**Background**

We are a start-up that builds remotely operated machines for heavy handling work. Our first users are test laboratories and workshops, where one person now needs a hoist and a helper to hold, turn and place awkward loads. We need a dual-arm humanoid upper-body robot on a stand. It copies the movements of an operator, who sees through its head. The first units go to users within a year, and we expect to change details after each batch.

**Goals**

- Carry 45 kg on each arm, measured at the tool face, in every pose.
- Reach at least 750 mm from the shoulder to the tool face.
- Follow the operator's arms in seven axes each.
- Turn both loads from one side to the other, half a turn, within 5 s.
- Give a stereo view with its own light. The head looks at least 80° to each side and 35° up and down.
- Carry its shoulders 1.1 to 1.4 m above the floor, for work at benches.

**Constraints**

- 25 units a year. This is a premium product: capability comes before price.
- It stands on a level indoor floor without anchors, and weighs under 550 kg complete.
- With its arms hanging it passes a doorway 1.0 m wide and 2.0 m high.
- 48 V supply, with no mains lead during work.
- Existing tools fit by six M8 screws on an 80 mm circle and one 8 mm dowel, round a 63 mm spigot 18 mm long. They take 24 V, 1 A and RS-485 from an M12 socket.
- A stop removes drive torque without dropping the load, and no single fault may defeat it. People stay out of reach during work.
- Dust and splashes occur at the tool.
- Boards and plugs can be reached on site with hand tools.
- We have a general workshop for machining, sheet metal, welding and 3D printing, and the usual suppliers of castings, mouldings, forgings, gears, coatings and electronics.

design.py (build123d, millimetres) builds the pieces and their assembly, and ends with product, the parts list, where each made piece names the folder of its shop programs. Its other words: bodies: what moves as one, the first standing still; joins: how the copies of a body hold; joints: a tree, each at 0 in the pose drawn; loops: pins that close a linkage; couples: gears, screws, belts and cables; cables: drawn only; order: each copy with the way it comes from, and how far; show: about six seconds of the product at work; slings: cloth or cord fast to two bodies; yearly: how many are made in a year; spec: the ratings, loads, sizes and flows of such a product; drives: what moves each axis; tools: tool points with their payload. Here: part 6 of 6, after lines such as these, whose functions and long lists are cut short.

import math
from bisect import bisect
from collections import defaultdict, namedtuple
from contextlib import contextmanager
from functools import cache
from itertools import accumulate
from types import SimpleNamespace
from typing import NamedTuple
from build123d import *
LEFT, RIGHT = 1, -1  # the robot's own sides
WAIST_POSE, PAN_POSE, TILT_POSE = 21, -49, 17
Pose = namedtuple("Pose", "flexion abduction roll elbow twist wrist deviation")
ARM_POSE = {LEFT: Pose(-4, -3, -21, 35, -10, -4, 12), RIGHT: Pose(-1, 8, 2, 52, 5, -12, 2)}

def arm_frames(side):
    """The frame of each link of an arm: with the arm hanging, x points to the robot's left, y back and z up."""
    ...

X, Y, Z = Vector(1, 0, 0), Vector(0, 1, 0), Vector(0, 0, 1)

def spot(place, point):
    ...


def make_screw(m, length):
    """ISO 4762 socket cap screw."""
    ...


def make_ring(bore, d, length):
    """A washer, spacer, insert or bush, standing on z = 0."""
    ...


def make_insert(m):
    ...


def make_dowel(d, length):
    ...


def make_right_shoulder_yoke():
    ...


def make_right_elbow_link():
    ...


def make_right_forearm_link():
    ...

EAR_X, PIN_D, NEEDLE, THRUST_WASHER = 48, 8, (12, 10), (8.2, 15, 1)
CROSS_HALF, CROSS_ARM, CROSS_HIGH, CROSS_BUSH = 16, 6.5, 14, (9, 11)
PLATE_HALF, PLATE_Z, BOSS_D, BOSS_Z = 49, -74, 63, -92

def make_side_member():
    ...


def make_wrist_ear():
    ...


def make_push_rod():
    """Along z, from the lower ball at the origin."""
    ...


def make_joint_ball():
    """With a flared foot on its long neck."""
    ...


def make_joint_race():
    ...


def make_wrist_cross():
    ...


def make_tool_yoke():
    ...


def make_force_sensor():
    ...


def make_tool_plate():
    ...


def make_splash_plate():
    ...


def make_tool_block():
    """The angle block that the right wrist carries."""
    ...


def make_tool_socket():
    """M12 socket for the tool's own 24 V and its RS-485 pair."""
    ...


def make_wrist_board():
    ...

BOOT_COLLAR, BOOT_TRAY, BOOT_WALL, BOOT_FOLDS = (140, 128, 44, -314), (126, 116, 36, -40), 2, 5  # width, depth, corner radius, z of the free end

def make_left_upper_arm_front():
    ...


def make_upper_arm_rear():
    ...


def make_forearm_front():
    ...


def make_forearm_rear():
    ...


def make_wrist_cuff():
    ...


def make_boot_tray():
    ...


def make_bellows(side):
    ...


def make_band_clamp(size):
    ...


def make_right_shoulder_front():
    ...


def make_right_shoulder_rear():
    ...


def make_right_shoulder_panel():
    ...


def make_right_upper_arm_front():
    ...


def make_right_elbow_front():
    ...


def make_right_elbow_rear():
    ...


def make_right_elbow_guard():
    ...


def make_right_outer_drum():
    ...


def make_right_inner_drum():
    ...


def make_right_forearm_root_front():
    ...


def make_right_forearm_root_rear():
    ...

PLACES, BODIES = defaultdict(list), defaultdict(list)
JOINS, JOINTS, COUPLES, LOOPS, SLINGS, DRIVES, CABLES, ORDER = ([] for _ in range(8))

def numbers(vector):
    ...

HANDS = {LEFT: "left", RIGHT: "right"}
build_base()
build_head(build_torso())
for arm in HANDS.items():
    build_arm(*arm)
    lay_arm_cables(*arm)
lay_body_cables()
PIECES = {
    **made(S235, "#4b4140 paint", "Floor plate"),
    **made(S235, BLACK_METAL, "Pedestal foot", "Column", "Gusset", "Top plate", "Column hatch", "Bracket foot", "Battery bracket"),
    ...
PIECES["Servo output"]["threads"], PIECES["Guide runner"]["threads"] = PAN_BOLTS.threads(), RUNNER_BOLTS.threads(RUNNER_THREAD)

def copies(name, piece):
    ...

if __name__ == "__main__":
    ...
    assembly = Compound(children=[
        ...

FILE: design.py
        *copies("Push rod", make_push_rod()),  # Push rod
        *copies("Joint race", make_joint_race()),  # Joint race
        *copies("Joint ball", make_joint_ball()),  # Joint ball
        *copies("Spacer 3x6", make_ring(3.2, 6, 6)),  # Spacer 3x6
        *copies("Wrist board", make_wrist_board()),  # Wrist board
        *copies("Tool yoke", make_tool_yoke()),  # Tool yoke
        *copies("Force sensor", make_force_sensor()),  # Force sensor
        *copies("Screw M5x12", make_screw(5, 12)),  # Screw M5x12
        *copies("Needle bearing", make_ring(PIN_D + 0.04, *NEEDLE)),  # Needle bearing
        *copies("Wrist cross", make_wrist_cross()),  # Wrist cross
        *copies("Cross cable bush", make_ring(*CROSS_BUSH, CROSS_HIGH)),  # Cross cable bush
        *copies("Thrust washer", make_ring(*THRUST_WASHER)),  # Thrust washer
        *copies("Hardened pin 8x20", make_dowel(8, 20)),  # Hardened pin 8x20
        *copies("Wrist ear", make_wrist_ear()),  # Wrist ear
        *copies("Hardened pin 8x24", make_dowel(8, 24)),  # Hardened pin 8x24
        *copies("Side member", make_side_member()),  # Side member
        *copies("Screw M5x16", make_screw(5, 16)),  # Screw M5x16
        *copies("Forearm front", make_forearm_front()),  # Forearm front
        *copies("Insert M3", make_insert(3)),  # Insert M3
        *copies("Forearm rear", make_forearm_rear()),  # Forearm rear
        *copies("Wrist cuff", make_wrist_cuff()),  # Wrist cuff
        *copies("Left bellows", make_bellows(LEFT)),  # Left bellows
        *copies("Upper band clamp", make_band_clamp(BOOT_COLLAR)),  # Upper band clamp
        *copies("Tool plate", make_tool_plate()),  # Tool plate
        *copies("Splash plate", make_splash_plate()),  # Splash plate
        *copies("Tool socket", make_tool_socket()),  # Tool socket
        *copies("Boot tray", make_boot_tray()),  # Boot tray
        *copies("Lower band clamp", make_band_clamp(BOOT_TRAY)),  # Lower band clamp
        *copies("Left upper arm front", make_left_upper_arm_front()),  # Left upper arm front
        *copies("Upper arm rear", make_upper_arm_rear()),  # Upper arm rear
        *copies("Right shoulder yoke", make_right_shoulder_yoke()),  # Right shoulder yoke
        *copies("Right shoulder front", make_right_shoulder_front()),  # Right shoulder front
        *copies("Right shoulder rear", make_right_shoulder_rear()),  # Right shoulder rear
        *copies("Right shoulder panel", make_right_shoulder_panel()),  # Right shoulder panel
        *copies("Right elbow link", make_right_elbow_link()),  # Right elbow link
        *copies("Right forearm link", make_right_forearm_link()),  # Right forearm link
        *copies("Right elbow front", make_right_elbow_front()),  # Right elbow front
        *copies("Right elbow rear", make_right_elbow_rear()),  # Right elbow rear
        *copies("Right forearm root front", make_right_forearm_root_front()),  # Right forearm root front
        *copies("Right forearm root rear", make_right_forearm_root_rear()),  # Right forearm root rear
        *copies("Right outer drum", make_right_outer_drum()),  # Right outer drum
        *copies("Right inner drum", make_right_inner_drum()),  # Right inner drum
        *copies("Right elbow guard", make_right_elbow_guard()),  # Right elbow guard
        *copies("Right bellows", make_bellows(RIGHT)),  # Right bellows
        *copies("Tool block", make_tool_block()),  # Tool block
        *copies("Screw M8x22", make_screw(8, 22)),  # Screw M8x22
        *copies("Screw M6x40", make_screw(6, 40)),  # Screw M6x40
        *copies("Screw M4x22", make_screw(4, 22)),  # Screw M4x22
        *copies("Screw M4x30", make_screw(4, 30)),  # Screw M4x30
        *copies("Screw M6x50", make_screw(6, 50)),  # Screw M6x50
        *copies("Screw M8x30", make_screw(8, 30)),  # Screw M8x30
        *copies("Screw M5x30", make_screw(5, 30)),  # Screw M5x30
        *copies("Screw M6x30", make_screw(6, 30)),  # Screw M6x30
        *copies("Screw M5x35", make_screw(5, 35)),  # Screw M5x35
        *copies("Screw M4x8", make_screw(4, 8)),  # Screw M4x8
        *copies("Right upper arm front", make_right_upper_arm_front()),  # Right upper arm front
    ])


def both(**moves):
    return {f"{hand} {joint}": value - getattr(ARM_POSE[side], joint) for side, hand in HANDS.items() for joint, value in moves.items()}


product = {
    "name": "Teleoperated dual-arm upper-body robot",
    "yearly": 25,
    "pieces": PIECES,
    "bodies": dict(BODIES),
    "joins": JOINS,
    "joints": JOINTS,
    "couples": COUPLES,
    "loops": LOOPS,
    "slings": SLINGS,
    "drives": DRIVES,
    "tools": [{"on": f"Tool plate-{k + 1}", "at": numbers(spot(arm_frames(side).tool, Z * PLATE_Z)), "payload_kg": 45} for k, side in enumerate(HANDS)],

    # Supply rails
    #   48 V: battery > lockable main switch > disconnect unit, which fuses each lead where it starts. The charge socket lies ahead of the switch, behind a fuse of 20 A.
    #   48 V drive bus, 100 A peak: fuse of 63 A, precharge, two contactors, braking resistor > two silicone cores of 6 mm2 > power board, with a fuse of 30 A for each arm and one of 5 A for the neck.
    #     The waist drive has its own lead of 2.5 mm2 and fuse of 20 A behind the contactors. The elbow's board has a fuse of 15 A for the forearm.
    #   24 V, 12 A: fuse of 10 A between main switch and contactors > orange lead, 2 x 1 mm2 > converter > red lead, 2 x 1.5 mm2 > fuse board. It feeds no motor.
    #     Branches: controller 2 A, stop lines 1 A, release line 1 A, video computer with cameras 3 A, network switch with inertial sensor and status light 1 A, lamp 1 A, each torso fan 0.5 A.
    #   24 V, 12 V, 5 V and 3.3 V: made from the 48 V on each drive board, for its brake and fan, gates, encoders and logic.
    #   24 V, 1 A for the tool: a converter of its own on the wrist board, current-limited and behind a fuse of 1 A. The force sensor has a fuse of 0.25 A.
    #   The battery's lead and the five leads to the column end in keyed plugs. The five are threaded down from the torso, through a gland each, and then get their plugs.
    # Drivers and inputs
    #   Waist, flexion, abduction, roll, elbow: a large drive board each (38 A peak). Twist: a small drive board (14 A peak). Both wrist motors: the wrist board (2 x 14 A peak).
    #   Each motor's phases (red lead) and thermistor (white lead) and each brake (blue lead) are plugged into the board behind it, which has a 24 V brake output and reads both encoder rings itself.
    #     The wrist's read heads have a green lead each, with 5 V, which also takes the motor's thermistor. It ends in a latched JST GH plug; the trunk's signal plug, with 24 V, is a JST SH.
    #   The controller's four CAN FD ports (yellow leads) go to the waist's board, to each flexion board and to the pan servo. Their plugs also pass on both stop lines and the release line.
    #   The trunk (48 V from the power board, and CAN, stop lines and release line from the flexion board on) runs from drive to drive through the cable tubes, and ends at the wrist board.
    #     Its crimped contacts are threaded first and then snap into their keyed housings, from which they can be drawn again.
    #     It is a bundle of loose cores, 4 mm2 as far as the elbow's fuse and 1.5 mm2 beyond, that twist in the tubes and are tied to each drive cap; drawn as one cable
    #   Force sensor (CAN) and tool socket (an RS-485 pair of its own): two leads from the wrist board through the wrist cross. Arm fans: 24 V outputs of the abduction, roll and elbow boards.
    #   Neck servos: the drive bus, from the power board up the neck post to the pan servo, which passes supply and bus on.
    # Cameras: a thin coaxial lead each, from its own port on the video computer through both servos. Lamp board: two cores of its own beside them. Each fan has a sheathed two-core lead.
    #   Inertial sensor and status light: one lead from the network switch.
    # Stop circuit
    #   Two channels run in series through the operator's stop and hold-to-run grip (station socket; the station stands beyond the arms' reach and is left out), up the yellow safety lead,
    #     through the controller's safety outputs and the stop button on the robot's back, to the safety relay. Any of them opens both contactors and both 24 V stop lines.
    #   The stop lines run up the safety lead and on to all 13 drive and wrist boards. On each, they hold two transistor switches in series, through which alone brake coil and gate drivers are fed.
    #     Either line that falls, or breaks, takes the torque off and closes the brake without any program, also while a sinking load keeps the bus alive. The neck's servos lose their supply.
    #   Brake release: while the station's release key is held and both contactors are open, 24 V reach each board's logic, gates and brake output by the release line, 0.75 A in all.
    #     The drive bus stays dead; the axis chosen at the station lifts its brake and shorts its motor, so that it can be pushed aside and sinks only slowly.
    "cables": CABLES,
    "order": ORDER,
    "show": [{"move": {"waist": -WAIST_POSE, "neck pan": -PAN_POSE, "head tilt": -35, **both(flexion=30, abduction=22, roll=0, elbow=45, twist=0, wrist=10, deviation=0)}, "seconds": 1.4},
             {"move": {"head tilt": 10, **both(flexion=85, abduction=35, elbow=75, twist=50, wrist=-25)}, "seconds": 1.4},
             {"move": {"waist": -70, "neck pan": 20, "left roll": 35, "right roll": -20, "left deviation": -32, "right deviation": 18, **both(flexion=115, elbow=35, twist=-40, wrist=0)}, "seconds": 1.7},
             {"move": {"waist": 0, "neck pan": 0, "head tilt": 0, **{f"{hand} {joint}": 0 for hand in HANDS.values() for joint in Pose._fields}}, "seconds": 1.9}],
    "spec": {"grams": 453000, "volts": 48},
}
